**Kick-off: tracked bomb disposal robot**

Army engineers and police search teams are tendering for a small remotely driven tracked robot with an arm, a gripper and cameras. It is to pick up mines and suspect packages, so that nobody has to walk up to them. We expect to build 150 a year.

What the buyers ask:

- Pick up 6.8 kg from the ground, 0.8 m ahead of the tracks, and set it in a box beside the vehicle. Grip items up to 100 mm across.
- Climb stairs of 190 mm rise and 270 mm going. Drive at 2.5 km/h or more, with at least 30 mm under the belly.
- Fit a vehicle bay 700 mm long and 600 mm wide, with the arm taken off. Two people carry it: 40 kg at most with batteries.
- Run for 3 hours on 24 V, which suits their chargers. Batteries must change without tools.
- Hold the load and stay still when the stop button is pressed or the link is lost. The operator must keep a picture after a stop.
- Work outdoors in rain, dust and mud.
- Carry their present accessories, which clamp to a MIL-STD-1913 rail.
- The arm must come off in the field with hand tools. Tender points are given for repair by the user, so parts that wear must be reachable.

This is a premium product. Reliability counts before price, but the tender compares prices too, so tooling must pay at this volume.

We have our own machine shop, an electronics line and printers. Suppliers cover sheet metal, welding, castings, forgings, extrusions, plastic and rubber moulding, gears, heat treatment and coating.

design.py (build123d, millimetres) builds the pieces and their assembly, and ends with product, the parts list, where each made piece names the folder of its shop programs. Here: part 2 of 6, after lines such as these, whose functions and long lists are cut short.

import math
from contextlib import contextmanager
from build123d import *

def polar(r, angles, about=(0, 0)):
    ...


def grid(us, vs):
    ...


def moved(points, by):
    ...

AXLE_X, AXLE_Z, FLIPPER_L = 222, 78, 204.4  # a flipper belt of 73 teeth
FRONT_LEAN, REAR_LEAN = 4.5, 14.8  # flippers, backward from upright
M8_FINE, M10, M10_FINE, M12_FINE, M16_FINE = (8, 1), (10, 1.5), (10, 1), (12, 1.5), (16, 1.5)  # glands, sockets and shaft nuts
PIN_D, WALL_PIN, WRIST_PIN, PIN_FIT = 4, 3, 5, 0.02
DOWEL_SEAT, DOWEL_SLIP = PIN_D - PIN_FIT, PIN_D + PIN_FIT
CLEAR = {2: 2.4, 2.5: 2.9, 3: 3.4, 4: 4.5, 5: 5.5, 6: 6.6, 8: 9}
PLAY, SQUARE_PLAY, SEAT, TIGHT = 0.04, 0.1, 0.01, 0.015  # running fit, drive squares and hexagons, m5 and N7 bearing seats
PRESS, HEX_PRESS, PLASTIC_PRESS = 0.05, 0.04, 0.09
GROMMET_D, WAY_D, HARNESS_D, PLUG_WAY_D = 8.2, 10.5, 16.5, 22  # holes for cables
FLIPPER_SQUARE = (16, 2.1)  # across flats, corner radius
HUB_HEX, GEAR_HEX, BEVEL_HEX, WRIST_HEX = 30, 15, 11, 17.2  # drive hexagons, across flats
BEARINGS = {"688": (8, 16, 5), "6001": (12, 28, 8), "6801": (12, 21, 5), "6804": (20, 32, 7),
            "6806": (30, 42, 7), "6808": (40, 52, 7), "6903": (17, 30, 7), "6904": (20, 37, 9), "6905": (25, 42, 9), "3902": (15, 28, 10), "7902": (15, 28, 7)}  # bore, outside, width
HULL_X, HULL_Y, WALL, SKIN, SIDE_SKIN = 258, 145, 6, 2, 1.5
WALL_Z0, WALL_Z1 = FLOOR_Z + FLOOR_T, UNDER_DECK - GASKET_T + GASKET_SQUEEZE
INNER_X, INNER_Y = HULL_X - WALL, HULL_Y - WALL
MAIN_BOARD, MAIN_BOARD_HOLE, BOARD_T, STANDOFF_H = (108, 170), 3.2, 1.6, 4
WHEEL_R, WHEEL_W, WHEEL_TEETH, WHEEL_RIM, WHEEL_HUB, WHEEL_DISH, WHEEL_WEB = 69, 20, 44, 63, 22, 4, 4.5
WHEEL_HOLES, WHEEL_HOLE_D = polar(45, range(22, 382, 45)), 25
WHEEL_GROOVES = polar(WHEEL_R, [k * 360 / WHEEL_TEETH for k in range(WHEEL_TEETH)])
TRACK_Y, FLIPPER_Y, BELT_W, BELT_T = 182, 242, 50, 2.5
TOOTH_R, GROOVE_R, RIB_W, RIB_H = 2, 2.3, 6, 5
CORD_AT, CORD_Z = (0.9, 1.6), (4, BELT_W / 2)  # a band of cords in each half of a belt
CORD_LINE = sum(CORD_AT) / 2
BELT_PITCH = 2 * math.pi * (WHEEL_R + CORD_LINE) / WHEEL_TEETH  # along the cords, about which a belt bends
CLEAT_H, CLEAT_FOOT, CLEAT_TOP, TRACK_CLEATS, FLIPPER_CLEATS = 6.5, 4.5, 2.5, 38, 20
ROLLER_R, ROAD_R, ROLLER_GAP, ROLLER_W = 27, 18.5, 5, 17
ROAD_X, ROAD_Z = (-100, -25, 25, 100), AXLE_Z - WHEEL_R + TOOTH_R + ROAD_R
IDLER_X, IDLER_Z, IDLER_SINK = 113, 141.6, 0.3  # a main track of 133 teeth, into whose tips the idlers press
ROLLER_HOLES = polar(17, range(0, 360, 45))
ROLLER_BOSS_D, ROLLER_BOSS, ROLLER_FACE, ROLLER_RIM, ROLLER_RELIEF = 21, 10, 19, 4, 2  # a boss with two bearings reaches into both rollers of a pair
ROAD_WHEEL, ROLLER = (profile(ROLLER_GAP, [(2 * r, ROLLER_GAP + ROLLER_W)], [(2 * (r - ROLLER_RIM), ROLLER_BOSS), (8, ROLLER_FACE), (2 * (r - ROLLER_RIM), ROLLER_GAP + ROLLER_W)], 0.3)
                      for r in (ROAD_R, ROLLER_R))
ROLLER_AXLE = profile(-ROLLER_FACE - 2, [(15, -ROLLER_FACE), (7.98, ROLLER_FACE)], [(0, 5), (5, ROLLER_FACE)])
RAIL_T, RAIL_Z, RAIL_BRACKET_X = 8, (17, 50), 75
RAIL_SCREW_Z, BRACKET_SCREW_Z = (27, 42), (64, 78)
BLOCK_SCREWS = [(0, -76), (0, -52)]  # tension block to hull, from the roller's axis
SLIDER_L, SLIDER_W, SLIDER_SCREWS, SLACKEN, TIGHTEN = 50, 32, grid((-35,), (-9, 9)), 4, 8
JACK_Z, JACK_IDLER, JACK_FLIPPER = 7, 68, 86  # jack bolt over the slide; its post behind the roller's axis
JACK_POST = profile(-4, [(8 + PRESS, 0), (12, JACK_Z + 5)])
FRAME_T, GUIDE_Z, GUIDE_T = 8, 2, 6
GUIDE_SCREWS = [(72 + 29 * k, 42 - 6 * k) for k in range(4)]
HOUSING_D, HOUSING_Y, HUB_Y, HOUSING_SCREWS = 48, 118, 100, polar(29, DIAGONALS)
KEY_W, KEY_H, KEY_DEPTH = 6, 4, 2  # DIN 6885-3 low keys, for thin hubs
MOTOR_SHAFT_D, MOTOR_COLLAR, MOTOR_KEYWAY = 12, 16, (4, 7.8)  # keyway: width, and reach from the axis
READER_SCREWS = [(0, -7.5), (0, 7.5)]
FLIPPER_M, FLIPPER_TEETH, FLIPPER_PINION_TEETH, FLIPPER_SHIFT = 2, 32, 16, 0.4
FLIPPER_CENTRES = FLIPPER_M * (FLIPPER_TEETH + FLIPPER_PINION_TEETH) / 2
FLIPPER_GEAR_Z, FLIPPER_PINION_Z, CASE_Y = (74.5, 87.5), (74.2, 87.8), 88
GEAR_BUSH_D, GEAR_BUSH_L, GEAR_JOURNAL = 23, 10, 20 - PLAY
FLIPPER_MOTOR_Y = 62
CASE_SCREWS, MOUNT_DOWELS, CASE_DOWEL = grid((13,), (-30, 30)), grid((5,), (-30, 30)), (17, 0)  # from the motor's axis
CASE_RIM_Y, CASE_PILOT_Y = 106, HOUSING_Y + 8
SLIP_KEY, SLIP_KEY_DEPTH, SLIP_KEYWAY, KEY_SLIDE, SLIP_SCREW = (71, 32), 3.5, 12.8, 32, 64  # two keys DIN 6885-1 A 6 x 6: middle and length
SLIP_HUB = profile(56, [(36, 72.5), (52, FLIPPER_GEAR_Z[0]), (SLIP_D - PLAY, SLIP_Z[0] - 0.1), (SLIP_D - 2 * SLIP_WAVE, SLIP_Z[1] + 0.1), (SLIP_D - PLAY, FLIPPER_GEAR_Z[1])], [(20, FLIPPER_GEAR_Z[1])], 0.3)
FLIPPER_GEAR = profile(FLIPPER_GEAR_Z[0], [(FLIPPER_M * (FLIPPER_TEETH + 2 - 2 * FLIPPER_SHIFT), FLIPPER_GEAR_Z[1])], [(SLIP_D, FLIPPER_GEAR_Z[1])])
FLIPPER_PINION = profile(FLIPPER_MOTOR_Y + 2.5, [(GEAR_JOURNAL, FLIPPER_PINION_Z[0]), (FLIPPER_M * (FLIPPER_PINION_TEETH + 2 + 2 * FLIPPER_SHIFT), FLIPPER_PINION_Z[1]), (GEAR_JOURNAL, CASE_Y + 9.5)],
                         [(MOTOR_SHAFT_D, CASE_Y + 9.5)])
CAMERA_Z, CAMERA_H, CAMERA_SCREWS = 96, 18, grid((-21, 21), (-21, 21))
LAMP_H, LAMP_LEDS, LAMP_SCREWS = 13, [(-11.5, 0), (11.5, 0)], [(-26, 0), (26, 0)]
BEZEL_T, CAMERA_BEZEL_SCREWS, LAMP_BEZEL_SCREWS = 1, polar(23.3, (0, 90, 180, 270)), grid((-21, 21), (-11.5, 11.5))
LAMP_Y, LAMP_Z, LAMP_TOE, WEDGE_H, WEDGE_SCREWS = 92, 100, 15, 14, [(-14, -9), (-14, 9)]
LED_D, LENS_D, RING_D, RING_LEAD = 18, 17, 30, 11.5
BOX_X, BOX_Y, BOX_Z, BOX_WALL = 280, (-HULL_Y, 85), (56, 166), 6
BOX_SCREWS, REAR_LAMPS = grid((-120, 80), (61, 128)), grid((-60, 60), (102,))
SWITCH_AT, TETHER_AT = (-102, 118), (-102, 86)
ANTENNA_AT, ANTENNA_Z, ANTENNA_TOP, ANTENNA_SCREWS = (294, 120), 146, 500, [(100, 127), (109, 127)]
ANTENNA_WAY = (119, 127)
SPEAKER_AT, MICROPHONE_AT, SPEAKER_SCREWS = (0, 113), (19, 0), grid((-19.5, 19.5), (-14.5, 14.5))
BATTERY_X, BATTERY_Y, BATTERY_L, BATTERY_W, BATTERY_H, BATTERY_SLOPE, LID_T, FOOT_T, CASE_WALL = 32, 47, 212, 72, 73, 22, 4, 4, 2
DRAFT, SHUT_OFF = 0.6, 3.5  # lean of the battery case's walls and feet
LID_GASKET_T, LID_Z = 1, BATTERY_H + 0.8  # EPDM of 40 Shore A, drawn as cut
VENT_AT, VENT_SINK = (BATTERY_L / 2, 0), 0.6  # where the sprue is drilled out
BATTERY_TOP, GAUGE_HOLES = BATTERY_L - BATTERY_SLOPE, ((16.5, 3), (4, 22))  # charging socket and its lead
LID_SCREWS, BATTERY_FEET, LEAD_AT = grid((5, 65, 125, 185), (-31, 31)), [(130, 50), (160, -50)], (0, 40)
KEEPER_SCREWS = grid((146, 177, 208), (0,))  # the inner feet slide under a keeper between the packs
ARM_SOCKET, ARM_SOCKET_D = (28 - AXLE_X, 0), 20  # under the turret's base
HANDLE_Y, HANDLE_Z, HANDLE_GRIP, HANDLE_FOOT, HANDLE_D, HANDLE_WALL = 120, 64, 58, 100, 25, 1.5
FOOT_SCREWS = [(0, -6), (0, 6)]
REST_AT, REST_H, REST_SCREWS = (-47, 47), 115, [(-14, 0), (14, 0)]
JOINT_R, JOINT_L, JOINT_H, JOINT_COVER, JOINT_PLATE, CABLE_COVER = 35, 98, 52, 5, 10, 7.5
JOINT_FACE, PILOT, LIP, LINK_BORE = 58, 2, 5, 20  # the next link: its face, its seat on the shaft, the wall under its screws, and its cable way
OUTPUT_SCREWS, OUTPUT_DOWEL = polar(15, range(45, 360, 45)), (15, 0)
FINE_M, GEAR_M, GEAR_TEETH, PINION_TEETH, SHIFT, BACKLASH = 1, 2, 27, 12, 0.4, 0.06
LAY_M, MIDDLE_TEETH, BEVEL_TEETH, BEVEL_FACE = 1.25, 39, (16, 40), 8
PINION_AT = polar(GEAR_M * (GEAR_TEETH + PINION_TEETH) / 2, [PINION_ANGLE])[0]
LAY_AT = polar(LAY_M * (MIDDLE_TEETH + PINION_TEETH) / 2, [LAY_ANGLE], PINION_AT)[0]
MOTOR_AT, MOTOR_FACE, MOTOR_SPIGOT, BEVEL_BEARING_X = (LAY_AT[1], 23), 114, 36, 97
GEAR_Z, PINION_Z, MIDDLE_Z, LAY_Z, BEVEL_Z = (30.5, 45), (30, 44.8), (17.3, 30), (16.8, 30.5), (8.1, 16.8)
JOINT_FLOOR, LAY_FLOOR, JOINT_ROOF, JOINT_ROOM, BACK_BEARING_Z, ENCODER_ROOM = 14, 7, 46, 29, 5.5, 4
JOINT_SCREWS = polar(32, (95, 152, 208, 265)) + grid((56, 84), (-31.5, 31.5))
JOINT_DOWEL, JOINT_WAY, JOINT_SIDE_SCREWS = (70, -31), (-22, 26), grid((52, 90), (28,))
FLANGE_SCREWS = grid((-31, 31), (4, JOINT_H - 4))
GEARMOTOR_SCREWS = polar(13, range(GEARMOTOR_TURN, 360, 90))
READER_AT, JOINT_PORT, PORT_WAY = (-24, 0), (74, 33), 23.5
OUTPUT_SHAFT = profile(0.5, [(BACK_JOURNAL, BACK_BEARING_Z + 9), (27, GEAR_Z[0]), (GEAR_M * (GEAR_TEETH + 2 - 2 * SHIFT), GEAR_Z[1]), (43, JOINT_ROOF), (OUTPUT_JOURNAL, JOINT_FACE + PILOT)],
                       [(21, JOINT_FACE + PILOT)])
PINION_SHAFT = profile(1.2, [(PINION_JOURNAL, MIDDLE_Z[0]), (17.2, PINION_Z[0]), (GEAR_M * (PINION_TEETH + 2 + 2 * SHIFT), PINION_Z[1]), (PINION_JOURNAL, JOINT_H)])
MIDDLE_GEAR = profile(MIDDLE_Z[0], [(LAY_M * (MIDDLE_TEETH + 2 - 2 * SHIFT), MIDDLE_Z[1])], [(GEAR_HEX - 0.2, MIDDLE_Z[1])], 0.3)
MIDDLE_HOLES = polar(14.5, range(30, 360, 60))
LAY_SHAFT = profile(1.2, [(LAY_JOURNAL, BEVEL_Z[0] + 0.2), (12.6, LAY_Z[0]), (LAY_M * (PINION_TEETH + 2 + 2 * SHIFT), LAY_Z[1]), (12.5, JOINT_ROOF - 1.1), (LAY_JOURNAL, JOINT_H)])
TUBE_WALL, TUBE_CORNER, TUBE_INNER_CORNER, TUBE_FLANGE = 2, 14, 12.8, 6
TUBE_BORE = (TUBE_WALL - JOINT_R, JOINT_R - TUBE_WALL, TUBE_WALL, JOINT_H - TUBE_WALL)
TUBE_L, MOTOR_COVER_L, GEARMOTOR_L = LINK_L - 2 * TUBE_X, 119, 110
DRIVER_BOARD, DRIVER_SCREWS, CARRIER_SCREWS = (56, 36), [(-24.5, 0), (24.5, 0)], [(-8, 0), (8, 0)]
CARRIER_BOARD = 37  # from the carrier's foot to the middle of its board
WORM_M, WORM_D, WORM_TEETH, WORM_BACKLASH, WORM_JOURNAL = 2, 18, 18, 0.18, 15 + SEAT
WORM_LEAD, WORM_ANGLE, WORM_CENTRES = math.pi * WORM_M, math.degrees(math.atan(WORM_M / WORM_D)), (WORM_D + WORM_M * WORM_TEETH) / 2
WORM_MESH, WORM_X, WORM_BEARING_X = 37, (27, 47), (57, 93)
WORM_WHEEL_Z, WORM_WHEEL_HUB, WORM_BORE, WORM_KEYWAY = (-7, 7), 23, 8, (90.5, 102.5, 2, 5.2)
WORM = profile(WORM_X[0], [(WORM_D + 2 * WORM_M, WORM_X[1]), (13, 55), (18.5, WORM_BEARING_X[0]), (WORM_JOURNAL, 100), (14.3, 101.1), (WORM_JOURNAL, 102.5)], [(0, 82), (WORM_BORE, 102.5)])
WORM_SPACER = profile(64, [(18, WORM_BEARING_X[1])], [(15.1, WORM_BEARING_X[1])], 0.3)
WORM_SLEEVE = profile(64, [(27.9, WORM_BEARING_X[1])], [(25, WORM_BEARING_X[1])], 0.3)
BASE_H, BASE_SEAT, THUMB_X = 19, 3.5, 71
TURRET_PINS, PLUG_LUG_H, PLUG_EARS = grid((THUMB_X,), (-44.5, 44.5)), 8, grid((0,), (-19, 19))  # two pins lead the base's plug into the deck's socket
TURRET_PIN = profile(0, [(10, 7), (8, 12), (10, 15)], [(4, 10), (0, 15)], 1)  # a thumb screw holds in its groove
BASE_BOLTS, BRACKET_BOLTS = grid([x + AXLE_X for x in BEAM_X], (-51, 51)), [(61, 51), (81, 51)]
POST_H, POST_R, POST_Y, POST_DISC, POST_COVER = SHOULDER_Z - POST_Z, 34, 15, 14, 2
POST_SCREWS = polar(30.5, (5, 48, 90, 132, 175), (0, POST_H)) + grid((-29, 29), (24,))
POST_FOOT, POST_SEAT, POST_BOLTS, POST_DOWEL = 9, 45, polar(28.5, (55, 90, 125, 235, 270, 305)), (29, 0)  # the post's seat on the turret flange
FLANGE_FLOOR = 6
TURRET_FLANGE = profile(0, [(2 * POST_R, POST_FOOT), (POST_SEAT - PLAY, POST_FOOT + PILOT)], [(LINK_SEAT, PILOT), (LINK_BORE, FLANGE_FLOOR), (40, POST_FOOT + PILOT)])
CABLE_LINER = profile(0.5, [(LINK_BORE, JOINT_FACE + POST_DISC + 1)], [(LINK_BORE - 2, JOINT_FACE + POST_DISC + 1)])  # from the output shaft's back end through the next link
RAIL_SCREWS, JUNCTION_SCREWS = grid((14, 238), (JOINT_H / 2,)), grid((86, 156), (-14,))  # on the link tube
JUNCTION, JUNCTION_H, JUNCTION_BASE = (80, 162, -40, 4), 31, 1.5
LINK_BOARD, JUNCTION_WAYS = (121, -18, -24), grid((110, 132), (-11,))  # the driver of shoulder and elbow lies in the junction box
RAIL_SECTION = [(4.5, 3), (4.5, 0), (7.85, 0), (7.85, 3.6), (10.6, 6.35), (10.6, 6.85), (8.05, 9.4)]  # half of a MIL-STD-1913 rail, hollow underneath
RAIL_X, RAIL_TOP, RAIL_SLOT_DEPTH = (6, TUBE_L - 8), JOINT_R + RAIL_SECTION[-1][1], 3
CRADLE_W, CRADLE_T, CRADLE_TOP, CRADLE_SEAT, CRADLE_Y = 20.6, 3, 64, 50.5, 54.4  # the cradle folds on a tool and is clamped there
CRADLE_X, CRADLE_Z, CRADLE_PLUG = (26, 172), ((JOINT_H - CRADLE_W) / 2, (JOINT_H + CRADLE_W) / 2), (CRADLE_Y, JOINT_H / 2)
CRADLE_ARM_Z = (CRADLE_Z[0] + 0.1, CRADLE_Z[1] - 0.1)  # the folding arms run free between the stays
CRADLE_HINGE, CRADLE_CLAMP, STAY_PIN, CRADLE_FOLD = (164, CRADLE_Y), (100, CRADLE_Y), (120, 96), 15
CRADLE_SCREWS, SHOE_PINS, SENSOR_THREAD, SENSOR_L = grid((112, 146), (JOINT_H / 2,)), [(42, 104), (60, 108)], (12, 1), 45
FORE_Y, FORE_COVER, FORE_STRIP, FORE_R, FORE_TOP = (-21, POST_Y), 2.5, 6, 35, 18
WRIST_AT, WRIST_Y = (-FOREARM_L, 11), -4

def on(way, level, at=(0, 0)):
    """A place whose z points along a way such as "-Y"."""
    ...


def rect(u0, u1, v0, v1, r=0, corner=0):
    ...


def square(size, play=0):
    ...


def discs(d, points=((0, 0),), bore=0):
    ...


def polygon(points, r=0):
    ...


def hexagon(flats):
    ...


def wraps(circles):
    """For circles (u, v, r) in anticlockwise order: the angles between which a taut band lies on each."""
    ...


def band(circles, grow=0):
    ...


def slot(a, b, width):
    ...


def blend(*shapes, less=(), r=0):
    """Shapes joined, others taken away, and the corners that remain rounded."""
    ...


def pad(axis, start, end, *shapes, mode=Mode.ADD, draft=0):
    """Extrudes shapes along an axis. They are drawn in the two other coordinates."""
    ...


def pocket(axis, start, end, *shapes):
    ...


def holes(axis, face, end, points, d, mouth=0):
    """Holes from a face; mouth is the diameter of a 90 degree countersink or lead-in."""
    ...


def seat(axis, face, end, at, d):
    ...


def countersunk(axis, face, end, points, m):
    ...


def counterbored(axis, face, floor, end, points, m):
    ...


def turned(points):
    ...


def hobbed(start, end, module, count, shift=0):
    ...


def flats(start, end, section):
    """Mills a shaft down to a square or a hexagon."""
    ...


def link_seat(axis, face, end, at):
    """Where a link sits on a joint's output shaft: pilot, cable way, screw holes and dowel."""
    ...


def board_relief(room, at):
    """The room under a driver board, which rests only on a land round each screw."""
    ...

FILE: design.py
def make_flipper_gear_case():
    """Carries shaft and pinion at their centres. Its pilot is bored with the shaft's bush and sits on the axle housing; a dowel in the side plate clocks it."""
    motor, eye = (FLIPPER_CENTRES, 0), CASE_Y + GEAR_BUSH_L
    feet, pins, (dowel,) = (moved(points, motor) for points in (CASE_SCREWS, MOUNT_DOWELS, [CASE_DOWEL]))
    bays = [[(*polar(33.4, [side * 40])[0], 7.5), (38, side * 23, 7.5)] for side in (-1, 1)]
    with BuildPart() as case:
        pad("Z", CASE_Y, CASE_RIM_Y, band([(0, 0, HOUSING_D / 2 + 2), (*pins[0], 5), (*feet[0], 5), (*dowel, 4), (*feet[1], 5), (*pins[1], 5)]))
        pocket("Z", CASE_RIM_Y, CASE_Y + 1.5, *map(band, bays))
        pocket("Z", CASE_RIM_Y, eye, band([(0, 0, 12), (52, -14, 8.5), (52, 14, 8.5)]), polygon([(0, 0), *[at[:2] for at in bays[0] + bays[1][::-1]]]))
        pad("Z", eye, CASE_PILOT_Y, discs(HOUSING_D + 4))
        pad("Z", eye, INNER_Y, blend(discs(10, feet), discs(8, [dowel]), *[slot(foot, dowel, 2) for foot in feet], r=4.5))
        seat("Z", CASE_PILOT_Y, eye, (0, 0), HOUSING_D)
        pocket("Z", eye, CASE_Y + 2.5, discs(47, bore=28))
        for at in ((0, 0), motor):
            seat("Z", eye, CASE_Y, at, GEAR_BUSH_D)
        holes("Z", CASE_Y, INNER_Y, feet, CLEAR[5])
        seat("Z", INNER_Y, INNER_Y - 7, dowel, DOWEL_SEAT)
        for at in pins:
            seat("Z", CASE_Y, CASE_Y + 6, at, DOWEL_SLIP)
    return case.part


def pitch_radius(chain, count):
    return chain["pitch"] / 2 / math.sin(math.pi / count)


def roller_gaps(chain, which):
    """The gaps of an ISO 606 sprocket, with one on +x."""
    r, seat_r, flank = pitch_radius(chain, chain[which]), 0.505 * chain["roller"], math.radians(20 + 120 / chain[which])
    with BuildSketch() as gaps:
        with PolarLocations(0, chain[which]):
            add(band([(r, 0, seat_r), (r + 3, 0, seat_r + 3 * math.sin(flank))]))
    return gaps.sketch


def motor_keyway(start, end):
    pocket("Z", start, end, rect(0, MOTOR_KEYWAY[1], -MOTOR_KEYWAY[0] / 2, MOTOR_KEYWAY[0] / 2))


def make_flipper_pinion():
    with BuildPart() as pinion:
        turned(FLIPPER_PINION)
        hobbed(*FLIPPER_PINION_Z, FLIPPER_M, FLIPPER_PINION_TEETH, FLIPPER_SHIFT)
        motor_keyway(FLIPPER_MOTOR_Y, CASE_Y + GEAR_BUSH_L)
    return pinion.part


def make_flipper_gear():
    with BuildPart() as gear:
        turned(FLIPPER_GEAR)
        hobbed(*FLIPPER_GEAR_Z, FLIPPER_M, FLIPPER_TEETH, -FLIPPER_SHIFT)
    return gear.part


def make_slip_hub():
    """The waves of a tolerance ring grip its groove; over 100 N m the hardened gear slips on the ring's back."""
    with BuildPart() as hub:
        turned(SLIP_HUB)
        pocket("Z", 0, CASE_Y, rect(-SLIP_KEYWAY, SLIP_KEYWAY, -KEY_W / 2, KEY_W / 2))
        for side in (-1, 1):
            holes("X", side * 18, 0, [(0, SLIP_SCREW)], 4)  # a set screw on each key
    return hub.part


def toothed_wheel():
    pad("Z", 0, WHEEL_W, blend(discs(2 * WHEEL_R), less=[discs(2 * GROOVE_R, WHEEL_GROOVES)]))
    pocket("Z", WHEEL_W, WHEEL_W - WHEEL_DISH, discs(2 * WHEEL_RIM, bore=2 * WHEEL_HUB))
    pocket("Z", 0, WHEEL_W - WHEEL_DISH - WHEEL_WEB, discs(2 * WHEEL_RIM + 2, bore=2 * WHEEL_HUB))
    holes("Z", 0, WHEEL_W, WHEEL_HOLES, WHEEL_HOLE_D)


def make_track_wheel():
    with BuildPart() as wheel:
        toothed_wheel()
        pocket("Z", WHEEL_W, WHEEL_W - WHEEL_DISH, discs(2 * WHEEL_RIM))
        pocket("Z", 0, WHEEL_W, hexagon(HUB_HEX + SQUARE_PLAY))
    return wheel.part


def make_flipper_wheel():
    with BuildPart() as wheel:
        toothed_wheel()
        seat("Z", WHEEL_W, 4, (0, 0), 28 - PLASTIC_PRESS)
        holes("Z", 0, 4, [(0, 0)], 24)
    return wheel.part


TRACK_WHEELS = [(-AXLE_X, 0, WHEEL_R), (AXLE_X, 0, WHEEL_R)] + [(x, IDLER_Z - IDLER_SINK - AXLE_Z, ROLLER_R + TOOTH_R) for x in (IDLER_X, -IDLER_X)]
FLIPPER_WHEELS = [(0, 0, WHEEL_R), (FLIPPER_L, 0, ROLLER_R + TOOTH_R)]


def cord_band(circles):
    return blend(band(circles, CORD_AT[1]), less=[band(circles, CORD_AT[0])])


def belt(circles, phase, cleats):
    """A toothed, cleated belt as it lies round its wheels, its teeth evenly spaced along the cords. Phase: the angle of a groove of the first wheel."""
    spans, stations, length = wraps(circles), [], 0
    for k, ((u, v, r), (a, b)) in enumerate(zip(circles, spans)):
        following = circles[(k + 1) % len(circles)]
        stations.append(length)
        length += (r + CORD_LINE) * math.radians(b - a) + math.dist(polar(r, [b], (u, v))[0], polar(following[2], [b], following[:2])[0])

    def place(s):
        s %= length
        k = max(i for i, begin in enumerate(stations) if begin <= s)
        (u, v, r), (a, b) = circles[k], spans[k]
        angle = min(b, a + math.degrees((s - stations[k]) / (r + CORD_LINE)))
        return Pos(u, v) * Rot(0, 0, angle) * Pos(r, s - stations[k] - (r + CORD_LINE) * math.radians(angle - a))
    start, teeth = (WHEEL_R + CORD_LINE) * math.radians((phase - spans[0][0]) % (360 / WHEEL_TEETH)), round(length / BELT_PITCH)
    with BuildPart() as loop:
        with BuildSketch():
            add(band(circles, BELT_T))
            add(band(circles, 0.02), mode=Mode.SUBTRACT)
            with Locations(*[place(start + length * k / teeth) for k in range(teeth)]):
                Circle(TOOTH_R)
            with Locations(*[place(length * k / cleats) for k in range(cleats)]):
                Polygon((BELT_T - 1, -CLEAT_FOOT / 2), (BELT_T + CLEAT_H, -CLEAT_TOP / 2), (BELT_T + CLEAT_H, CLEAT_TOP / 2), (BELT_T - 1, CLEAT_FOOT / 2), align=None)
        extrude(amount=BELT_W / 2, both=True)
        pad("Z", -RIB_W / 2, RIB_W / 2, blend(band(circles, 1), less=[band(circles, -RIB_H)]))  # guide rib, between the wheels of each pair
        for side in (-1, 1):
            pocket("Z", side * CORD_Z[0], side * CORD_Z[1], cord_band(circles))
    return loop.part


def make_main_track():
    return belt(TRACK_WHEELS, 90 - FRONT_LEAN, TRACK_CLEATS)


def make_flipper_belt():
    return belt(FLIPPER_WHEELS, 0, FLIPPER_CLEATS)


def roller_body(section, radius):
    """Its web is relieved round a nose, which touches only the bearing's inner ring."""
    turned(section)
    pocket("Z", ROLLER_BOSS, ROLLER_BOSS + ROLLER_RELIEF, discs(2 * (radius - ROLLER_RIM), bore=11.5))


def make_road_wheel():
    with BuildPart() as wheel:
        roller_body(ROAD_WHEEL, ROAD_R)
    return wheel.part


def make_roller():
    with BuildPart() as roller:
        roller_body(ROLLER, ROLLER_R)
        holes("Z", ROLLER_FACE, ROLLER_GAP, ROLLER_HOLES, 9)
    return roller.part


def make_roller_axle():
    with BuildPart() as axle:
        turned(ROLLER_AXLE)
    return axle.part


def roller_boss(axis, at):
    """Two seats for 688 bearings, with a shoulder between them."""
    _, outside, width = BEARINGS["688"]
    pad(axis, -ROLLER_BOSS, ROLLER_BOSS, discs(ROLLER_BOSS_D, [at]))
    holes(axis, -ROLLER_BOSS, ROLLER_BOSS, [at], outside - 2)
    for side in (-1, 1):
        seat(axis, side * ROLLER_BOSS, side * (ROLLER_BOSS - width), at, outside - TIGHT)


def make_side_rail():
    with BuildPart() as rail:
        pad("Y", -RAIL_T / 2, RAIL_T / 2, rect(ROAD_X[0] - 13, ROAD_X[-1] + 13, *RAIL_Z, 10))
        for x in ROAD_X:
            roller_boss("Y", (x, ROAD_Z))
        pocket("Y", RAIL_T / 2, -RAIL_T / 2, discs(24, [(0, 33.5)]), *[slot((end * 50.5, 33.5), (end * 57.5, 33.5), 24) for end in (-1, 1)])
        countersunk("Y", RAIL_T / 2, -RAIL_T / 2, grid((-RAIL_BRACKET_X, RAIL_BRACKET_X), RAIL_SCREW_Z), 4)
    return rail.part


def make_rail_bracket():
    reach = TRACK_Y - RAIL_T / 2 - HULL_Y
    with BuildPart() as bracket:
        pad("X", -5, 5, polygon([(0, 56), (reach - 14, 42), (reach - 14, 21), (reach, 21), (reach, 62), (16, 85), (0, 85)]))
        fillet(bracket.edges().filter_by(Axis.X).sort_by_distance((0, reach - 14, 42))[0], 8)
        holes("Y", 0, 13, grid([0], BRACKET_SCREW_Z), 5)
        holes("Y", reach, reach - 11, grid([0], RAIL_SCREW_Z), 4)
    return bracket.part


def make_tension_block():
    """x points to the roller's axis at the origin; the slide's face lies on z = 0."""
    back = HULL_Y - TRACK_Y
    with BuildPart() as block:
        pad("Y", -14, 14, rect(-88, -28, back, 0, corner=2))
        pocket("Y", -14, 14, rect(-85, -31, back + 8, -6, 4.5))
        holes("Z", 0, -8, SLIDER_SCREWS, 4)
        seat("Z", 0, -6, (-JACK_IDLER, 0), 8)
        holes("Z", back, back + 8, [(v, u) for u, v in BLOCK_SCREWS], 5)
    return block.part


def make_tension_slider():
    with BuildPart() as slider:
        pad("Z", 0, FRAME_T / 2, band([(0, 0, 13), (3 - SLIDER_L, SLIDER_W / 2 - 3.2, 3), (3 - SLIDER_L, 3.2 - SLIDER_W / 2, 3)]))
        pad("Z", FRAME_T / 2, JACK_Z + 4, rect(-SLIDER_L, 6 - SLIDER_L, -4.5, 4.5))  # the jack bolt bears here
        roller_boss("Z", (0, 0))
        pocket("Z", 0, FRAME_T / 2, slot((-38, 0), (-33, 0), 7), *[slot((x - TIGHTEN, y), (x + SLACKEN, y), CLEAR[4]) for x, y in SLIDER_SCREWS])
    return slider.part


def make_jack_post():
    with BuildPart() as post:
        turned(JACK_POST)
        holes("X", 6, -6, [(0, JACK_Z)], 5)
    return post.part


def make_flipper_frame():
    top = FRAME_T / 2
    with BuildPart() as frame:
        pad("Z", -top, top, band([(0, 0, 20), (64, -43, 6), (170, -21, 6), (170, 21, 6), (64, 43, 6)]))
        pocket("Z", top, GUIDE_Z, blend(rect(-30, FLIPPER_L, -60, 60), less=[discs(32)]))
        pocket("Z", top, 0, rect(FLIPPER_L - JACK_FLIPPER - 14, FLIPPER_L, -SLIDER_W / 2, SLIDER_W / 2, 6.5))
        pocket("Z", top, -top, square(FLIPPER_SQUARE), band([(30, 0, 11), (85, 0, 11)]))
        pocket("Z", top, -top, *[band([(a, side * b, c), (u, side * v, r)]) for side in (-1, 1) for a, b, c, u, v, r in ((60, 27, 9, 112, 24, 3.5), (22, 20, 5, 39, 24, 8))])
        seat("Z", 0, -top, (FLIPPER_L - JACK_FLIPPER, 0), 8)
        holes("Z", 0, -top, moved(SLIDER_SCREWS, (FLIPPER_L, 0)), 4)
        holes("Z", top, -top, [(x, side * y) for x, y in GUIDE_SCREWS for side in (-1, 1)], 3)
    return frame.part


def make_belt_guide():
    screws = grid([math.dist(GUIDE_SCREWS[0], at) - math.dist(GUIDE_SCREWS[0], GUIDE_SCREWS[-1]) / 2 for at in GUIDE_SCREWS], [0])
    end = screws[-1][0] + 6
    with BuildPart() as guide:
        pad("Z", 0, GUIDE_T, rect(-end, end, -5, 11, 3))
        pocket("Z", 0, ROLLER_GAP - GUIDE_Z, rect(-end, end, 8.5, 11))  # the belt's rib runs here
        holes("Z", 0, GUIDE_T, screws, CLEAR[3])
    return guide.part


# ================================================================ cameras, lamps and deck fittings
def camera_seat(axis, face, end, at):
    holes(axis, face, face + math.copysign(2, end - face), [at], RING_D + 0.2)
    holes(axis, face, end, [at], LENS_D + 0.2)
    holes(axis, face, end, moved([at], (RING_LEAD, 0)), 3.2)  # for the infrared ring's lead


def camera_outline():
    return rect(-26, 26, -26, 26, corner=3)


def lamp_outline():
    return rect(-31, 31, -16, 16, corner=8)


def make_camera_housing():
    with BuildPart() as housing:
        pad("Z", 0, CAMERA_H, camera_outline())
        pocket("Z", 0, CAMERA_H - 5, discs(42))
        camera_seat("Z", CAMERA_H, 0, (0, 0))
        holes("Z", 0, CAMERA_H, CAMERA_SCREWS, CLEAR[3])
        holes("Z", CAMERA_H, CAMERA_H - 6.5, CAMERA_BEZEL_SCREWS, 2)
    return housing.part


def make_lamp_housing():
    with BuildPart() as housing:
        pad("Z", 0, LAMP_H, lamp_outline())
        pocket("Z", 0, 7, slot(*LAMP_LEDS, 22), rect(-18, 18, -13.5, 13.5, 6.5))
        holes("Z", LAMP_H, 0, LAMP_LEDS, LED_D + 0.2)
        holes("Z", LAMP_H, 0, LAMP_SCREWS, CLEAR[3])
        holes("Z", LAMP_H, LAMP_H - 6.5, LAMP_BEZEL_SCREWS, 2)
    return housing.part


def make_camera_bezel():
    with BuildPart() as bezel:
        pad("Z", 0, BEZEL_T, camera_outline())
        holes("Z", 0, BEZEL_T, [(0, 0)], RING_D - 1.5)
        holes("Z", 0, BEZEL_T, CAMERA_SCREWS, CLEAR[3])
        holes("Z", 0, BEZEL_T, CAMERA_BEZEL_SCREWS, CLEAR[2])
    return bezel.part


def make_lamp_bezel():
    with BuildPart() as bezel:
        pad("Z", 0, BEZEL_T, lamp_outline())
        holes("Z", 0, BEZEL_T, LAMP_LEDS, LED_D - 1)
        holes("Z", 0, BEZEL_T, LAMP_SCREWS, CLEAR[3])
        holes("Z", 0, BEZEL_T, LAMP_BEZEL_SCREWS, CLEAR[2])
    return bezel.part


WEDGE_FACE = Pos(0, 0, WEDGE_H) * Rot(0, LAMP_TOE, 0)


def make_lamp_wedge():
    """Turns a front lamp outward."""
    with BuildPart() as wedge:
        pad("Z", 0, 2 * WEDGE_H, rect(-30, 30, -16, 16, corner=8))
        split(bisect_by=Plane(WEDGE_FACE), keep=Keep.BOTTOM)
        holes("Z", 0, 2 * WEDGE_H, [(0, 0)], 18)
        holes("Z", 0, 10, WEDGE_SCREWS, 3)
        with Locations(*[WEDGE_FACE * Pos(*p) for p in LAMP_SCREWS]):
            Cylinder(1.5, 18, mode=Mode.SUBTRACT)
    return wedge.part


def make_rear_box():
    depth = BOX_X - HULL_X
    with BuildPart() as box:
        pad("X", 0, depth, rect(*BOX_Y, *BOX_Z, 3))
        pocket("X", 0, depth - BOX_WALL, rect(-115.5, 75.5, BOX_Z[0] + 2.5, WALL_Z1 - 3, 6.5), rect(BOX_Y[0] + 2.5, BOX_Y[1] - 2.5, 66, 123, 6.5))
        pocket("X", 0, depth - 2, rect(BOX_Y[0] + 2.5, BOX_Y[1] - 2.5, WALL_Z1, BOX_Z[1] - 2.5, 6.5))
        holes("X", 0, 14, BOX_SCREWS, 4)
        holes("X", depth, 0, moved(CAMERA_SCREWS, (0, CAMERA_Z)) + [(y, z + u) for y, z in REAR_LAMPS for u, _ in LAMP_SCREWS], 3)
        holes("X", depth, 0, [SWITCH_AT, TETHER_AT, (0, CAMERA_Z)] + REAR_LAMPS, 16.4)
    return box.part

def make_antenna_bracket():
    x, y = ANTENNA_AT[0] - HULL_X, ANTENNA_AT[1]
    with BuildPart() as bracket:
        pad("Z", 119, ANTENNA_Z, blend(band([(x, y, 19), (-10, 135, 4), (-10, 99, 4)]), less=[rect(-20, 0, 90, 150)]))
        pocket("X", 0, 22, rect(114.5, 135.5, 122, ANTENNA_Z - 3, 4.5), rect(100, 135.5, 133.5, ANTENNA_Z - 3, 4.5))
        holes("X", 0, 10.5, ANTENNA_SCREWS, 4)
        holes("Z", ANTENNA_Z, 123, [(x, y)], M16_FINE[0])
        holes("X", 0, x, [ANTENNA_WAY], 7)
    return bracket.part


def make_speaker_housing():
    with BuildPart() as housing:
        pad("Z", 0, 22, rect(-23.5, 23.5, -18.5, 18.5, 3))
        holes("Z", 0, 19.5, [(0, 0)], 28.4)
        pocket("Z", 22, 19.5, *[slot((side * 2.6, y), (side * 12, y), 3.2) for side, y in grid((-1, 1), (-9, -3, 3, 9))])
        holes("Z", 0, 22, SPEAKER_SCREWS, CLEAR[3])
        holes("Z", 0, 22, [MICROPHONE_AT], 4.2)
        pocket("Z", 0, 4, slot((0, 0), MICROPHONE_AT, 4.6))
    return housing.part


GAUGE_PLACE = Pos(BATTERY_L - BATTERY_SLOPE / 2, 0, BATTERY_H - BATTERY_SLOPE / 2) * Rot(0, 45, 0)


def battery_side(margin):
    """The pack from the side: a flat top, and a nose at 45 degrees."""
    return polygon([(-margin, -margin), (BATTERY_L + margin, -margin), (BATTERY_L + margin, BATTERY_H - BATTERY_SLOPE - margin), (BATTERY_TOP, BATTERY_H), (-margin, BATTERY_H)])


def battery_plan(start, wall):
    half, end, corner = BATTERY_W / 2 - wall, BATTERY_L - wall, 12 - 0.6 * wall
    return polygon([(start, -half), (end - corner, -half), (end, corner - half), (end, half - corner), (end - corner, half), (start, half)], 3)


def battery_outside():
    """Solid, with a post for each foot, and nose and screw bosses cored from below."""
    with BuildPart() as core:
        pad("Z", 0, BATTERY_H, battery_plan(BATTERY_TOP, 2.7), draft=DRAFT)
        split(bisect_by=Plane(GAUGE_PLACE).offset(-2.5), keep=Keep.BOTTOM)
    with BuildPart() as case:
        pad("Z", BATTERY_H, 0, battery_plan(0, 0), draft=DRAFT)
        pad("Z", 0, BATTERY_H, *[slot((x, y), (x, y / 2), 15.5) for x, y in BATTERY_FEET], draft=-SHUT_OFF)
        pad("Y", -BATTERY_W, BATTERY_W, battery_side(5), mode=Mode.INTERSECT)
        add(core.part, mode=Mode.SUBTRACT)
        pad("Z", 0, BATTERY_H - 11, discs(5.9, LID_SCREWS), mode=Mode.SUBTRACT, draft=DRAFT)
        holes("Z", 0, VENT_SINK, [VENT_AT], 14)
    return case.part


def battery_moulding():
    half, outside = BATTERY_W / 2, battery_outside()
    bosses = [rect(x - 4 - 6 * (x < 10), x + 4 + 6 * (x > BATTERY_TOP - 10), y - math.copysign(4, y), 2 * y, 3.5) for x, y in LID_SCREWS]
    with BuildPart() as case:
        add(outside)
        pocket("X", 0, BATTERY_L, *[polygon([(side * y, z) for y, z in ((half + 1, FOOT_T), (BATTERY_W, FOOT_T), (BATTERY_W, BATTERY_H), (half + 0.3, BATTERY_H))]) for side in (-1, 1)])
        pad("Z", BATTERY_H, CASE_WALL, blend(rect(CASE_WALL, BATTERY_TOP - CASE_WALL, CASE_WALL - half, half - CASE_WALL), less=bosses), mode=Mode.SUBTRACT, draft=DRAFT)
        holes("Z", BATTERY_H, BATTERY_H - 9, LID_SCREWS, 4)
        pad("Z", CASE_WALL, 10, rect(12.1, 13.7, -20, 20), draft=DRAFT)  # stop for the cells
    return case.part


def make_battery_case():
    moulding = battery_moulding()
    with BuildPart() as case:
        add(moulding)
        holes("Z", 0, FOOT_T, BATTERY_FEET, CLEAR[4])
        holes("X", 0, 2 * CASE_WALL, [LEAD_AT], 12.4)
        holes("Z", 0, CASE_WALL, [VENT_AT], 6.5)
        with Locations(GAUGE_PLACE):
            for d, depth in GAUGE_HOLES:
                Cylinder(d / 2, 2 * depth, mode=Mode.SUBTRACT)
    return case.part


def make_battery_gasket():
    with BuildPart() as gasket:
        pad("Z", 0, LID_GASKET_T, rect(0, BATTERY_TOP, -BATTERY_W / 2, BATTERY_W / 2, 1.5))
        pocket("Z", 0, LID_GASKET_T, rect(9, BATTERY_TOP - 3, -26.5, 26.5, 2))
        holes("Z", 0, LID_GASKET_T, LID_SCREWS, CLEAR[3])
    return gasket.part


def make_battery_keeper():
    """The inner foot of each pack slides into one of its two tunnels."""
    with BuildPart() as keeper:
        pad("Z", 0, FOOT_T + 4, slot(KEEPER_SCREWS[0], KEEPER_SCREWS[-1], 12))
        pocket("Z", 0, FOOT_T + 0.1, *[rect(BATTERY_X + x - 8.4, BATTERY_X + x + 8.4, -7, 7) for x, _ in BATTERY_FEET])
        holes("Z", 0, FOOT_T + 4, KEEPER_SCREWS, 3)
    return keeper.part


def make_battery_lid():
    with BuildPart() as lid:
        pad("Z", 0, LID_T, rect(0, BATTERY_TOP, -BATTERY_W / 2, BATTERY_W / 2, 1.5))
        pocket("Z", LID_T, 2, *[slot((x, y), (x, 2 * y), 6.5) for x, y in LID_SCREWS])
        holes("Z", 0, LID_T, LID_SCREWS, CLEAR[3])
    return lid.part


def make_handle_tube():
    with BuildPart() as tube:
        pad("X", -HANDLE_GRIP, HANDLE_GRIP, discs(HANDLE_D, bore=HANDLE_D - 2 * HANDLE_WALL))
    return tube.part


def make_handle_end():
    """Its foot stands at the origin, and the tube lies toward -x."""
    reach, half = HANDLE_FOOT - HANDLE_GRIP, 13
    with BuildPart() as end:
        pad("Y", -half, half, blend(rect(-100, half, -60, HANDLE_Z + half, 42), less=[rect(-120, -half, -80, HANDLE_Z - half, 16), rect(-130, -reach, -90, 90), rect(-130, 30, -90, 0)]))
        chamfer([e for e in end.edges() if abs(e.center().Y) > half - 1 and e.center().Z > 1 and e.center().X > 1 - reach], 6)
        pad("X", -reach, -reach - 15, discs(HANDLE_D - 3.3, [(0, HANDLE_Z)]))
        holes("X", -reach - 15, 8 - reach, [(0, HANDLE_Z)], 14)
        holes("Z", 0, 25, FOOT_SCREWS, 3.8)
    return end.part


def make_arm_rest():
    with BuildPart() as rest:
        pad("Y", -10, 10, rect(-4, 4, 0, REST_H), rect(-15, 15, REST_H - 7, REST_H), rect(-20, 20, 0, 8))
        fillet([e for e in rest.edges().filter_by(Axis.Y) if abs(e.center().X) < 6], 4.5)
        holes("Z", 0, 8, REST_SCREWS, 5)
    return rest.part


# ================================================================ joint gearbox, for turret, shoulder and elbow
def joint_outline(length=JOINT_L):
    return blend(discs(2 * JOINT_R), rect(0, length, -JOINT_R, JOINT_R))


def notches(points):
    """Seats for screw heads that open to the cover's edge."""
    return [slot((x, y), (x + (x / 3 if x < 0 else 0), y + y / 3), 6.5) for x, y in points]


def reader_reliefs():
    return slot(*moved(READER_SCREWS, READER_AT), 6.5)


def joint_housing():
    """What the three housings share."""
    y, _ = JOINT_WAY
    with BuildPart() as housing:
        pad("Z", 0, JOINT_H, joint_outline())
        pocket("Z", JOINT_H, JOINT_FLOOR, discs(2 * JOINT_ROOM), discs(51.4, [PINION_AT]), rect(5, 45, -32, 32, 8.5))
        pocket("Z", JOINT_H, LAY_FLOOR, discs(52, [LAY_AT]), discs(26, [PINION_AT]), band([(22, 23, 6.5), (31, 8, 6.5), (40, 8, 6.5), (38, 23, 6.5)]))
        pocket("Z", 0, ENCODER_ROOM, blend(discs(45), rect(-28, -15, -13, 13, 3.3), rect(0, 94, -27, 27, 6.5), less=[discs(20, [PINION_AT, LAY_AT])]))
        pocket("Z", 0, 40, slot((JOINT_L - 7, y), (JOINT_L + 7, y), 9.5))  # cable way, open toward the motor plate
        seat("Z", JOINT_FLOOR, BACK_BEARING_Z, (0, 0), 42 - TIGHT)
        holes("Z", 0, BACK_BEARING_Z, [(0, 0)], 37)
        holes("Z", ENCODER_ROOM, ENCODER_ROOM + 5.5, moved(READER_SCREWS, READER_AT), 2)
        seat("Z", LAY_FLOOR, 1, PINION_AT, 14)
        seat("Z", LAY_FLOOR, 0, LAY_AT, 12)
        seat("X", JOINT_L, JOINT_L - 3.5, MOTOR_AT, MOTOR_SPIGOT)
        holes("X", JOINT_L, JOINT_L - 8, [MOTOR_AT], 24)
        holes("X", JOINT_L, JOINT_L - 11.5, FLANGE_SCREWS, 4)
        holes("Z", JOINT_H, JOINT_H - 9, JOINT_SCREWS, 3)
        holes("Z", 0, 9, JOINT_SCREWS, 3)
        seat("Z", JOINT_H, JOINT_H - 6, JOINT_DOWEL, DOWEL_SEAT)
    return housing.part


def make_turret_housing():
    shared = joint_housing()
    with BuildPart() as housing:
        add(shared)
        for side in (-1, 1):
            holes("Y", side * JOINT_R, side * (JOINT_R - 7.5), JOINT_SIDE_SCREWS, 4)
    return housing.part


def ported_housing(side):
    """With an M12 port on the side that is the link's underside."""
    shared = joint_housing()
    with BuildPart() as housing:
        add(shared)
        holes("Y", side * JOINT_R, side * 20, [JOINT_PORT], M12_FINE[0])
        holes("X", JOINT_L, JOINT_PORT[0], [(side * PORT_WAY, JOINT_PORT[1])], 6.2)
    return housing.part


def make_shoulder_housing():
    return ported_housing(1)


def make_elbow_housing():
    return ported_housing(-1)


def make_joint_cover():
    top = JOINT_H + JOINT_COVER
    with BuildPart() as cover:
        pad("Z", JOINT_H, top, joint_outline())
        pocket("Z", JOINT_H, top - 2, band([(35, 18, 8.5), (86, 19.5, 7)]), band([(46, -21.5, 4.5), (84, -17.5, 8.5)]))
        pad("Z", top, JOINT_ROOF, blend(discs(2 * JOINT_ROOM - PLAY), band([(20, -3, 10), (*PINION_AT, 10.5), (*LAY_AT, 9.5)]), r=3.3))  # register
        seat("Z", JOINT_ROOF, JOINT_ROOF + 7.1, (0, 0), 52 - TIGHT)
        holes("Z", JOINT_ROOF, JOINT_ROOF + 7.6, [(0, 0)], 48.5)
        holes("Z", top, JOINT_ROOF, [(0, 0)], 40.6)
        holes("Z", top, top - 2, [(0, 0)], 43.4)  # O-ring 40 x 2
        seat("Z", JOINT_ROOF, JOINT_ROOF + 7, PINION_AT, 14)
        seat("Z", JOINT_ROOF, JOINT_ROOF + 6.5, LAY_AT, 12)
        pocket("Z", top, top - 3, *notches(JOINT_SCREWS))
        holes("Z", top, JOINT_H, JOINT_SCREWS, CLEAR[3])
        seat("Z", JOINT_H, top, JOINT_DOWEL, DOWEL_SLIP)
    return cover.part


def make_joint_motor_plate():
    """A spigot centres it in the housing, and a pilot in the link tube."""
    face, spigot = MOTOR_FACE - JOINT_L, -1.8
    with BuildPart() as plate:
        pad("X", 0, JOINT_PLATE, rect(-JOINT_R, JOINT_R, 0, JOINT_H + JOINT_COVER))
        pad("X", 0, JOINT_PLATE + PILOT, rect(*[v + 0.2 * way for v, way in zip(TUBE_BORE, (1, -1, 1, -1))], corner=TUBE_INNER_CORNER))
        pad("X", spigot, face, discs(MOTOR_SPIGOT - PLAY, [MOTOR_AT]))
        seat("X", spigot, BEVEL_BEARING_X + BEARINGS["3902"][2] - JOINT_L, MOTOR_AT, 28 - TIGHT)
        holes("X", 0, face, [MOTOR_AT], 19)
        holes("X", 0, JOINT_PLATE, [MOTOR_AT], 24)
        counterbored("X", spigot, face - 3, face, moved(GEARMOTOR_SCREWS, MOTOR_AT), 3)
        holes("X", 0, JOINT_PLATE, FLANGE_SCREWS, CLEAR[4])
        pocket("X", 0, face, rect(-29, -17, 13, 39, 4.2), rect(21.3, 30, 15, 38, 4.2))  # cable ways
        pocket("X", 0, JOINT_PLATE - 2, rect(-26, 26, 43, 54, 4.5))
    return plate.part


def make_cable_cover():
    with BuildPart() as cover:
        pad("Z", 0, -CABLE_COVER, joint_outline())
        pocket("Z", 0, 1.5 - CABLE_COVER, blend(discs(54), rect(0, 20, -27, 27), rect(0, 96, -27, 27, 6.5), reader_reliefs()))
        pocket("Z", -CABLE_COVER, -2, *notches(JOINT_SCREWS))
        holes("Z", 0, -2, JOINT_SCREWS, CLEAR[3])
    return cover.part


def make_output_shaft():
    with BuildPart() as shaft:
        turned(OUTPUT_SHAFT)
        hobbed(*GEAR_Z, GEAR_M, GEAR_TEETH, -SHIFT)
        holes("Z", JOINT_FACE + PILOT, JOINT_FACE - 9, OUTPUT_SCREWS, 5)
        seat("Z", JOINT_FACE + PILOT, JOINT_FACE - 4, OUTPUT_DOWEL, DOWEL_SEAT)
    return shaft.part


def make_pinion_shaft():
    with BuildPart() as shaft:
        turned(PINION_SHAFT)
        hobbed(*PINION_Z, GEAR_M, PINION_TEETH, SHIFT)
        flats(*MIDDLE_Z, hexagon(GEAR_HEX + HEX_PRESS))
    return shaft.part


def make_middle_gear():
    with BuildPart() as gear:
        turned(MIDDLE_GEAR)
        hobbed(*MIDDLE_Z, LAY_M, MIDDLE_TEETH, -SHIFT)
        pocket("Z", *MIDDLE_Z, hexagon(GEAR_HEX))
        holes("Z", *MIDDLE_Z, MIDDLE_HOLES, 8)
    return gear.part


def make_lay_shaft():
    with BuildPart() as shaft:
        turned(LAY_SHAFT)
        hobbed(*LAY_Z, LAY_M, PINION_TEETH, SHIFT)
        flats(BEVEL_Z[0], LAY_Z[0], hexagon(BEVEL_HEX + HEX_PRESS))
    return shaft.part


def make_worm():
    """Single start, right hand. A gap faces +x where the wheel's axis crosses."""
    root, tip = WORM_D / 2 - 1.2 * WORM_M, WORM_D / 2 + WORM_M + 0.2
    section = [(r, side * (WORM_LEAD / 4 + (r - WORM_D / 2) * math.tan(math.radians(20)))) for r, side in ((root, -1), (tip, -1), (tip, 1), (root, 1))]
    with BuildPart() as groove:
        with BuildLine():
            Helix(WORM_LEAD, WORM_LEAD, WORM_D / 2)
        with BuildSketch(Plane.XZ):
            Polygon(*section, align=None)
        sweep(is_frenet=True)
    with BuildPart() as worm:
        turned(WORM)
        for turn in range(-3, 2):  # the thread runs out in the neck
            with Locations(Pos(0, 0, WORM_MESH + (turn + 0.25) * WORM_LEAD) * Rot(0, 0, 90)):
                add(groove.part, mode=Mode.SUBTRACT)
        pocket("Z", *WORM_KEYWAY[:2], rect(0, WORM_KEYWAY[3], -WORM_KEYWAY[2] / 2, WORM_KEYWAY[2] / 2))  # keyway for the motor's shaft
    return worm.part


def make_worm_spacer():
    with BuildPart() as spacer:
        turned(WORM_SPACER)
    return spacer.part


def make_worm_sleeve():
    """As long as the spacer, so that the worm's bearings stand back to back as a pair."""
    with BuildPart() as sleeve:
        turned(WORM_SLEEVE)
    return sleeve.part


def make_driver_board():
    with BuildPart() as board:
        pad("Z", 0, BOARD_T, rect(-DRIVER_BOARD[0] / 2, DRIVER_BOARD[0] / 2, -DRIVER_BOARD[1] / 2, DRIVER_BOARD[1] / 2))
        holes("Z", 0, BOARD_T, DRIVER_SCREWS, 2.4)
    return board.part


def make_board_carrier():
    with BuildPart() as carrier:
        pad("X", 0, 4, rect(-13, 13, -5.5, 4))
        pad("Z", -5.5, -3, rect(0, CARRIER_BOARD + 28, -13, 13))
        pad("Z", -3, 0, discs(5.5, moved(DRIVER_SCREWS, (CARRIER_BOARD, 0))), *[rect(4, CARRIER_BOARD + 28, side * 11.5, side * 13) for side in (-1, 1)])
        holes("X", 0, 4, CARRIER_SCREWS, CLEAR[3])
        holes("Z", 0, -5.5, moved(DRIVER_SCREWS, (CARRIER_BOARD, 0)), 1.7)
    return carrier.part


# ================================================================ turret and lower link
def octagon_tube(length, flanges, closed=0):
    pad("X", 0, length, rect(-JOINT_R, JOINT_R, 0, JOINT_H, corner=TUBE_CORNER))
    for x in flanges:
        pad("X", x, x + TUBE_FLANGE, rect(-JOINT_R, JOINT_R, 0, JOINT_H))
    pocket("X", 0, length - closed, rect(*TUBE_BORE, corner=TUBE_INNER_CORNER))
    holes("X", 0, length, FLANGE_SCREWS, CLEAR[4])


def make_link_tube():
    with BuildPart() as tube:
        octagon_tube(TUBE_L, (0, TUBE_L - TUBE_FLANGE))
        holes("Y", JOINT_R, JOINT_R - TUBE_WALL, RAIL_SCREWS, 4.2)  # clinch nuts M3
        holes("Z", 0, TUBE_WALL, JUNCTION_SCREWS, 4.2)
        holes("Z", 0, TUBE_WALL, JUNCTION_WAYS, HARNESS_D)
    return tube.part


def make_turret_motor_cover():
    with BuildPart() as cover:
        octagon_tube(MOTOR_COVER_L, [0], closed=2)
    return cover.part


def make_turret_base():
    room, ears = blend(discs(54), rect(0, 20, -27, 27), rect(0, 95, -27, 27, 6.5)), moved(PLUG_EARS, (ARM_SOCKET[0] + AXLE_X, 0))
    with BuildPart() as base:
        pad("Z", 0, BASE_H, blend(joint_outline(), rect(42, 102, -60, 60), r=6.5))
        pocket("Z", PLUG_LUG_H, BASE_H, blend(room, reader_reliefs()))  # cable way
        pocket("Z", 0, PLUG_LUG_H, blend(room, less=[slot((x, y), (x, 2 * y), 8) for x, y in ears], r=3.3))
        holes("Z", PLUG_LUG_H, 0, ears, 3)
        pocket("Z", 0, BASE_H - 3, *[rect(*span, side * 36, side * 45, 4.2) for span in ((46, 64), (78, 98)) for side in (-1, 1)])
        pocket("Z", 0, BASE_H - 6, *notches(JOINT_SCREWS[:4]))
        holes("Z", 0, BASE_H, JOINT_SCREWS[:4], CLEAR[3])
        counterbored("Z", 0, BASE_H - 6, BASE_H, JOINT_SCREWS[4:], 3)
        counterbored("Z", BASE_H, BASE_SEAT, 0, BASE_BOLTS, 5)  # the bolts stay captive under the brackets
        holes("Z", 0, BASE_H, TURRET_PINS, 10.5)
        holes("Z", BASE_H, BASE_H - 11, [(x, side * y) for x, y in BRACKET_BOLTS for side in (-1, 1)], 4)
        for side in (-1, 1):
            holes("Y", side * 60, side * 44, [(THUMB_X, BASE_H / 2)], 4)
    return base.part


def make_turret_pin():
    with BuildPart() as pin:
        turned(TURRET_PIN)
    return pin.part


def make_turret_bracket():
    """An angle with a gusset, in the corner between turret base and gearbox."""
    with BuildPart() as bracket:
        pad("Z", 0, 5, rect(-30, 30, 0, 24))
        pad("Y", 0, 5, rect(-30, 30, 0, 38))
        for half, r in ((30, 4.5), (2.5, 9)):
            pad("X", -half, half, blend(rect(5, 5 + r, 5, 5 + r), less=[discs(2 * r, [(5 + r, 5 + r)])]))
        holes("Z", 0, 5, moved(BRACKET_BOLTS, (-THUMB_X, -JOINT_R)), CLEAR[4])
        holes("Z", 0, 5, moved(BASE_BOLTS[1::2], (-THUMB_X, -JOINT_R)), CLEAR[6])  # for the key of the base's bolts
        holes("Y", 0, 5, moved(JOINT_SIDE_SCREWS, (-THUMB_X, 0)), CLEAR[4])
        pocket("Y", 0, 5, polygon([(-16, 15), (16, 15), (0, 35)], 2.2))
    return bracket.part


def post_outline(grow=0, foot=POST_DISC):
    return blend(discs(2 * (POST_R + grow), [(0, POST_H)]), rect(-POST_R - grow, POST_R + grow, foot, POST_H))


def make_turret_flange():
    with BuildPart() as flange:
        turned(TURRET_FLANGE)
        holes("Z", FLANGE_FLOOR, PILOT, OUTPUT_SCREWS, CLEAR[5])
        seat("Z", PILOT, FLANGE_FLOOR, OUTPUT_DOWEL, DOWEL_SLIP)
        holes("Z", POST_FOOT, 0, POST_BOLTS, 5)
        seat("Z", POST_FOOT, POST_FOOT - 6, POST_DOWEL, DOWEL_SEAT)
    return flange.part


def make_shoulder_post():
    left, lip = POST_COVER - POST_Y, POST_Y - PILOT - LIP
    with BuildPart() as post:
        pad("Z", POST_FOOT, POST_DISC, blend(discs(2 * JOINT_R), less=[rect(side * POST_R, side * 40, -20, 20) for side in (-1, 1)]))
        pad("Y", left, POST_Y, post_outline())
        pocket("Y", left, lip, blend(discs(54, [(0, POST_H)]), rect(-24, 24, POST_DISC, POST_H, 6.5)))
        pocket("Y", left, POST_Y - 2, rect(-24, 24, POST_DISC, POST_H - 24, 6.5), rect(-30, 30, 29, POST_H - 24, 6.5))
        seat("Z", POST_FOOT, POST_FOOT + PILOT + 0.3, (0, 0), POST_SEAT)
        holes("Z", POST_FOOT, POST_DISC, [(0, 0)], LINK_BORE + 0.5)  # slips over the turret's cable liner
        holes("Z", POST_FOOT, POST_DISC, POST_BOLTS, CLEAR[5])
        seat("Z", POST_FOOT, POST_FOOT + 5, POST_DOWEL, DOWEL_SLIP)
        link_seat("Y", POST_Y, lip, (0, POST_H))
        holes("Y", left, left + 9, POST_SCREWS, 3)
    return post.part


def make_cable_liner():
    with BuildPart() as liner:
        turned(CABLE_LINER)
    return liner.part


def make_post_cover():
    with BuildPart() as cover:
        pad("Z", 0, POST_COVER, post_outline(foot=POST_DISC + 0.5))
        holes("Z", 0, POST_COVER, POST_SCREWS, CLEAR[3])
        holes("Z", 0, POST_COVER, POST_PLUGS, 9)
    return cover.part


POST_PLUGS = grid((-17, 17), (POST_H - 36,))


def rail_section():
    return [(JOINT_R + high, JOINT_H / 2 + side * wide) for side in (1, -1) for wide, high in RAIL_SECTION[::side]]


def make_accessory_rail():
    with BuildPart() as rail:
        pad("X", *RAIL_X, polygon(rail_section()))
        pocket("Y", RAIL_TOP, RAIL_TOP - RAIL_SLOT_DEPTH, *[rect(x, x + 5.23, 0, JOINT_H) for x in (176 + 10.01 * k for k in range(6))])  # MIL-STD-1913 slots
        countersunk("Y", RAIL_TOP, JOINT_R, RAIL_SCREWS, 3)
        holes("Y", RAIL_TOP, JOINT_R, CRADLE_SCREWS, 4)
    return rail.part


def folded_clamp():
    """Where the stays' clamp screw stands when the cradle is folded."""
    x, y, _ = Vector(CRADLE_HINGE) + (Vector(STAY_PIN) - Vector(CRADLE_HINGE)).rotate(Axis.Z, CRADLE_FOLD)
    return x - math.sqrt(math.dist(STAY_PIN, CRADLE_CLAMP) ** 2 - (y - CRADLE_Y) ** 2), CRADLE_Y


def make_cradle_body():
    """The stays slide along its slot; a proximity switch at the slot's end tells the controller that the cradle is folded."""
    (start, end), floor = CRADLE_X, CRADLE_X[0] + SENSOR_L + 0.5
    with BuildPart() as body:
        pad("Z", *CRADLE_Z, rect(*CRADLE_X, RAIL_TOP, CRADLE_TOP, 3))
        pocket("Z", *CRADLE_Z, slot(folded_clamp(), CRADLE_CLAMP, CLEAR[4]), rect(119, 139, 48, 59, 4.5))
        for z, side in zip(CRADLE_Z, (1, -1)):
            pocket("Z", z, z + side * (CRADLE_T + 0.2), rect(154, end, RAIL_TOP, CRADLE_TOP))
        counterbored("Y", CRADLE_TOP, CRADLE_SEAT, RAIL_TOP, CRADLE_SCREWS, 4)
        holes("Z", *CRADLE_Z, [CRADLE_HINGE], PIN_D + 0.1)
        holes("X", start, start + 20, [CRADLE_PLUG], SENSOR_THREAD[0])
        holes("X", start, floor, [CRADLE_PLUG], 11)
        with Locations(on("+X", floor, CRADLE_PLUG)):
            Cone(5.5, 0, 3.3, align=(Align.CENTER, Align.CENTER, Align.MIN), mode=Mode.SUBTRACT)  # the drill's point
    return body.part


def make_cradle_arm():
    knee = (176, 78)
    with BuildPart() as arm:
        pad("Z", 0, CRADLE_T, slot(CRADLE_HINGE, knee, 12), slot(knee, STAY_PIN, 6), discs(11, [STAY_PIN]), slot(STAY_PIN, SHOE_PINS[1], 7), slot(*SHOE_PINS, 10))
        holes("Z", 0, CRADLE_T, [CRADLE_HINGE, STAY_PIN], PIN_D)
        holes("Z", 0, CRADLE_T, SHOE_PINS, CLEAR[3])
    return arm.part


def make_cradle_stay():
    with BuildPart() as stay:
        pad("Z", 0, CRADLE_T, slot(CRADLE_CLAMP, STAY_PIN, 14))
        holes("Z", 0, CRADLE_T, [CRADLE_CLAMP], CLEAR[4])
        holes("Z", 0, CRADLE_T, [STAY_PIN], PIN_D)
    return stay.part


def make_cradle_shoe():
    with BuildPart() as shoe:
        pad("Z", CRADLE_ARM_Z[0] + CRADLE_T, CRADLE_ARM_Z[1] - CRADLE_T, slot(*SHOE_PINS, 8))
        holes("Z", *CRADLE_Z, SHOE_PINS, 3)
    return shoe.part


def make_junction_base():
    with BuildPart() as base:
        pad("Z", 0, JUNCTION_BASE, rect(*JUNCTION, 3))
        holes("Z", 0, JUNCTION_BASE, JUNCTION_SCREWS, CLEAR[3])
        holes("Z", 0, JUNCTION_BASE, JUNCTION_WAYS, HARNESS_D)
    return base.part


def make_junction_box():
    x, y, ledge = LINK_BOARD
    room = rect(x - 30.5, x + 30.5, JUNCTION[2] + 3, JUNCTION[3] - 3, 4.5)
    with BuildPart() as box:
        pad("Z", -JUNCTION_BASE, -JUNCTION_H, rect(*JUNCTION, 3))
        pocket("Z", 0, ledge, room)
        pocket("Z", 0, 2 - JUNCTION_H, board_relief(room, (x, y)))
        holes("Z", ledge, ledge - 5.5, moved(DRIVER_SCREWS, (x, y)), 1.7)
        counterbored("Z", -JUNCTION_H, 4.5 - JUNCTION_H, 0, JUNCTION_SCREWS, 3)
    return box.part


# ================================================================ forearm
WORM_BLOCK_AT = (WRIST_AT[0] - WORM_MESH, WRIST_AT[1] - WORM_CENTRES)  # where the worm's own origin lies


def forearm_outline():
    x, z = WRIST_AT
    return blend(discs(2 * FORE_R), discs(58, [WRIST_AT]),
                 polygon([(0, -FORE_R), (0, FORE_R), (-80, FORE_R), (-109, FORE_TOP), (x + 52, FORE_TOP), *polar(29, [65], WRIST_AT), (x - 29, z), (x - 29, -FORE_R)]), r=8)
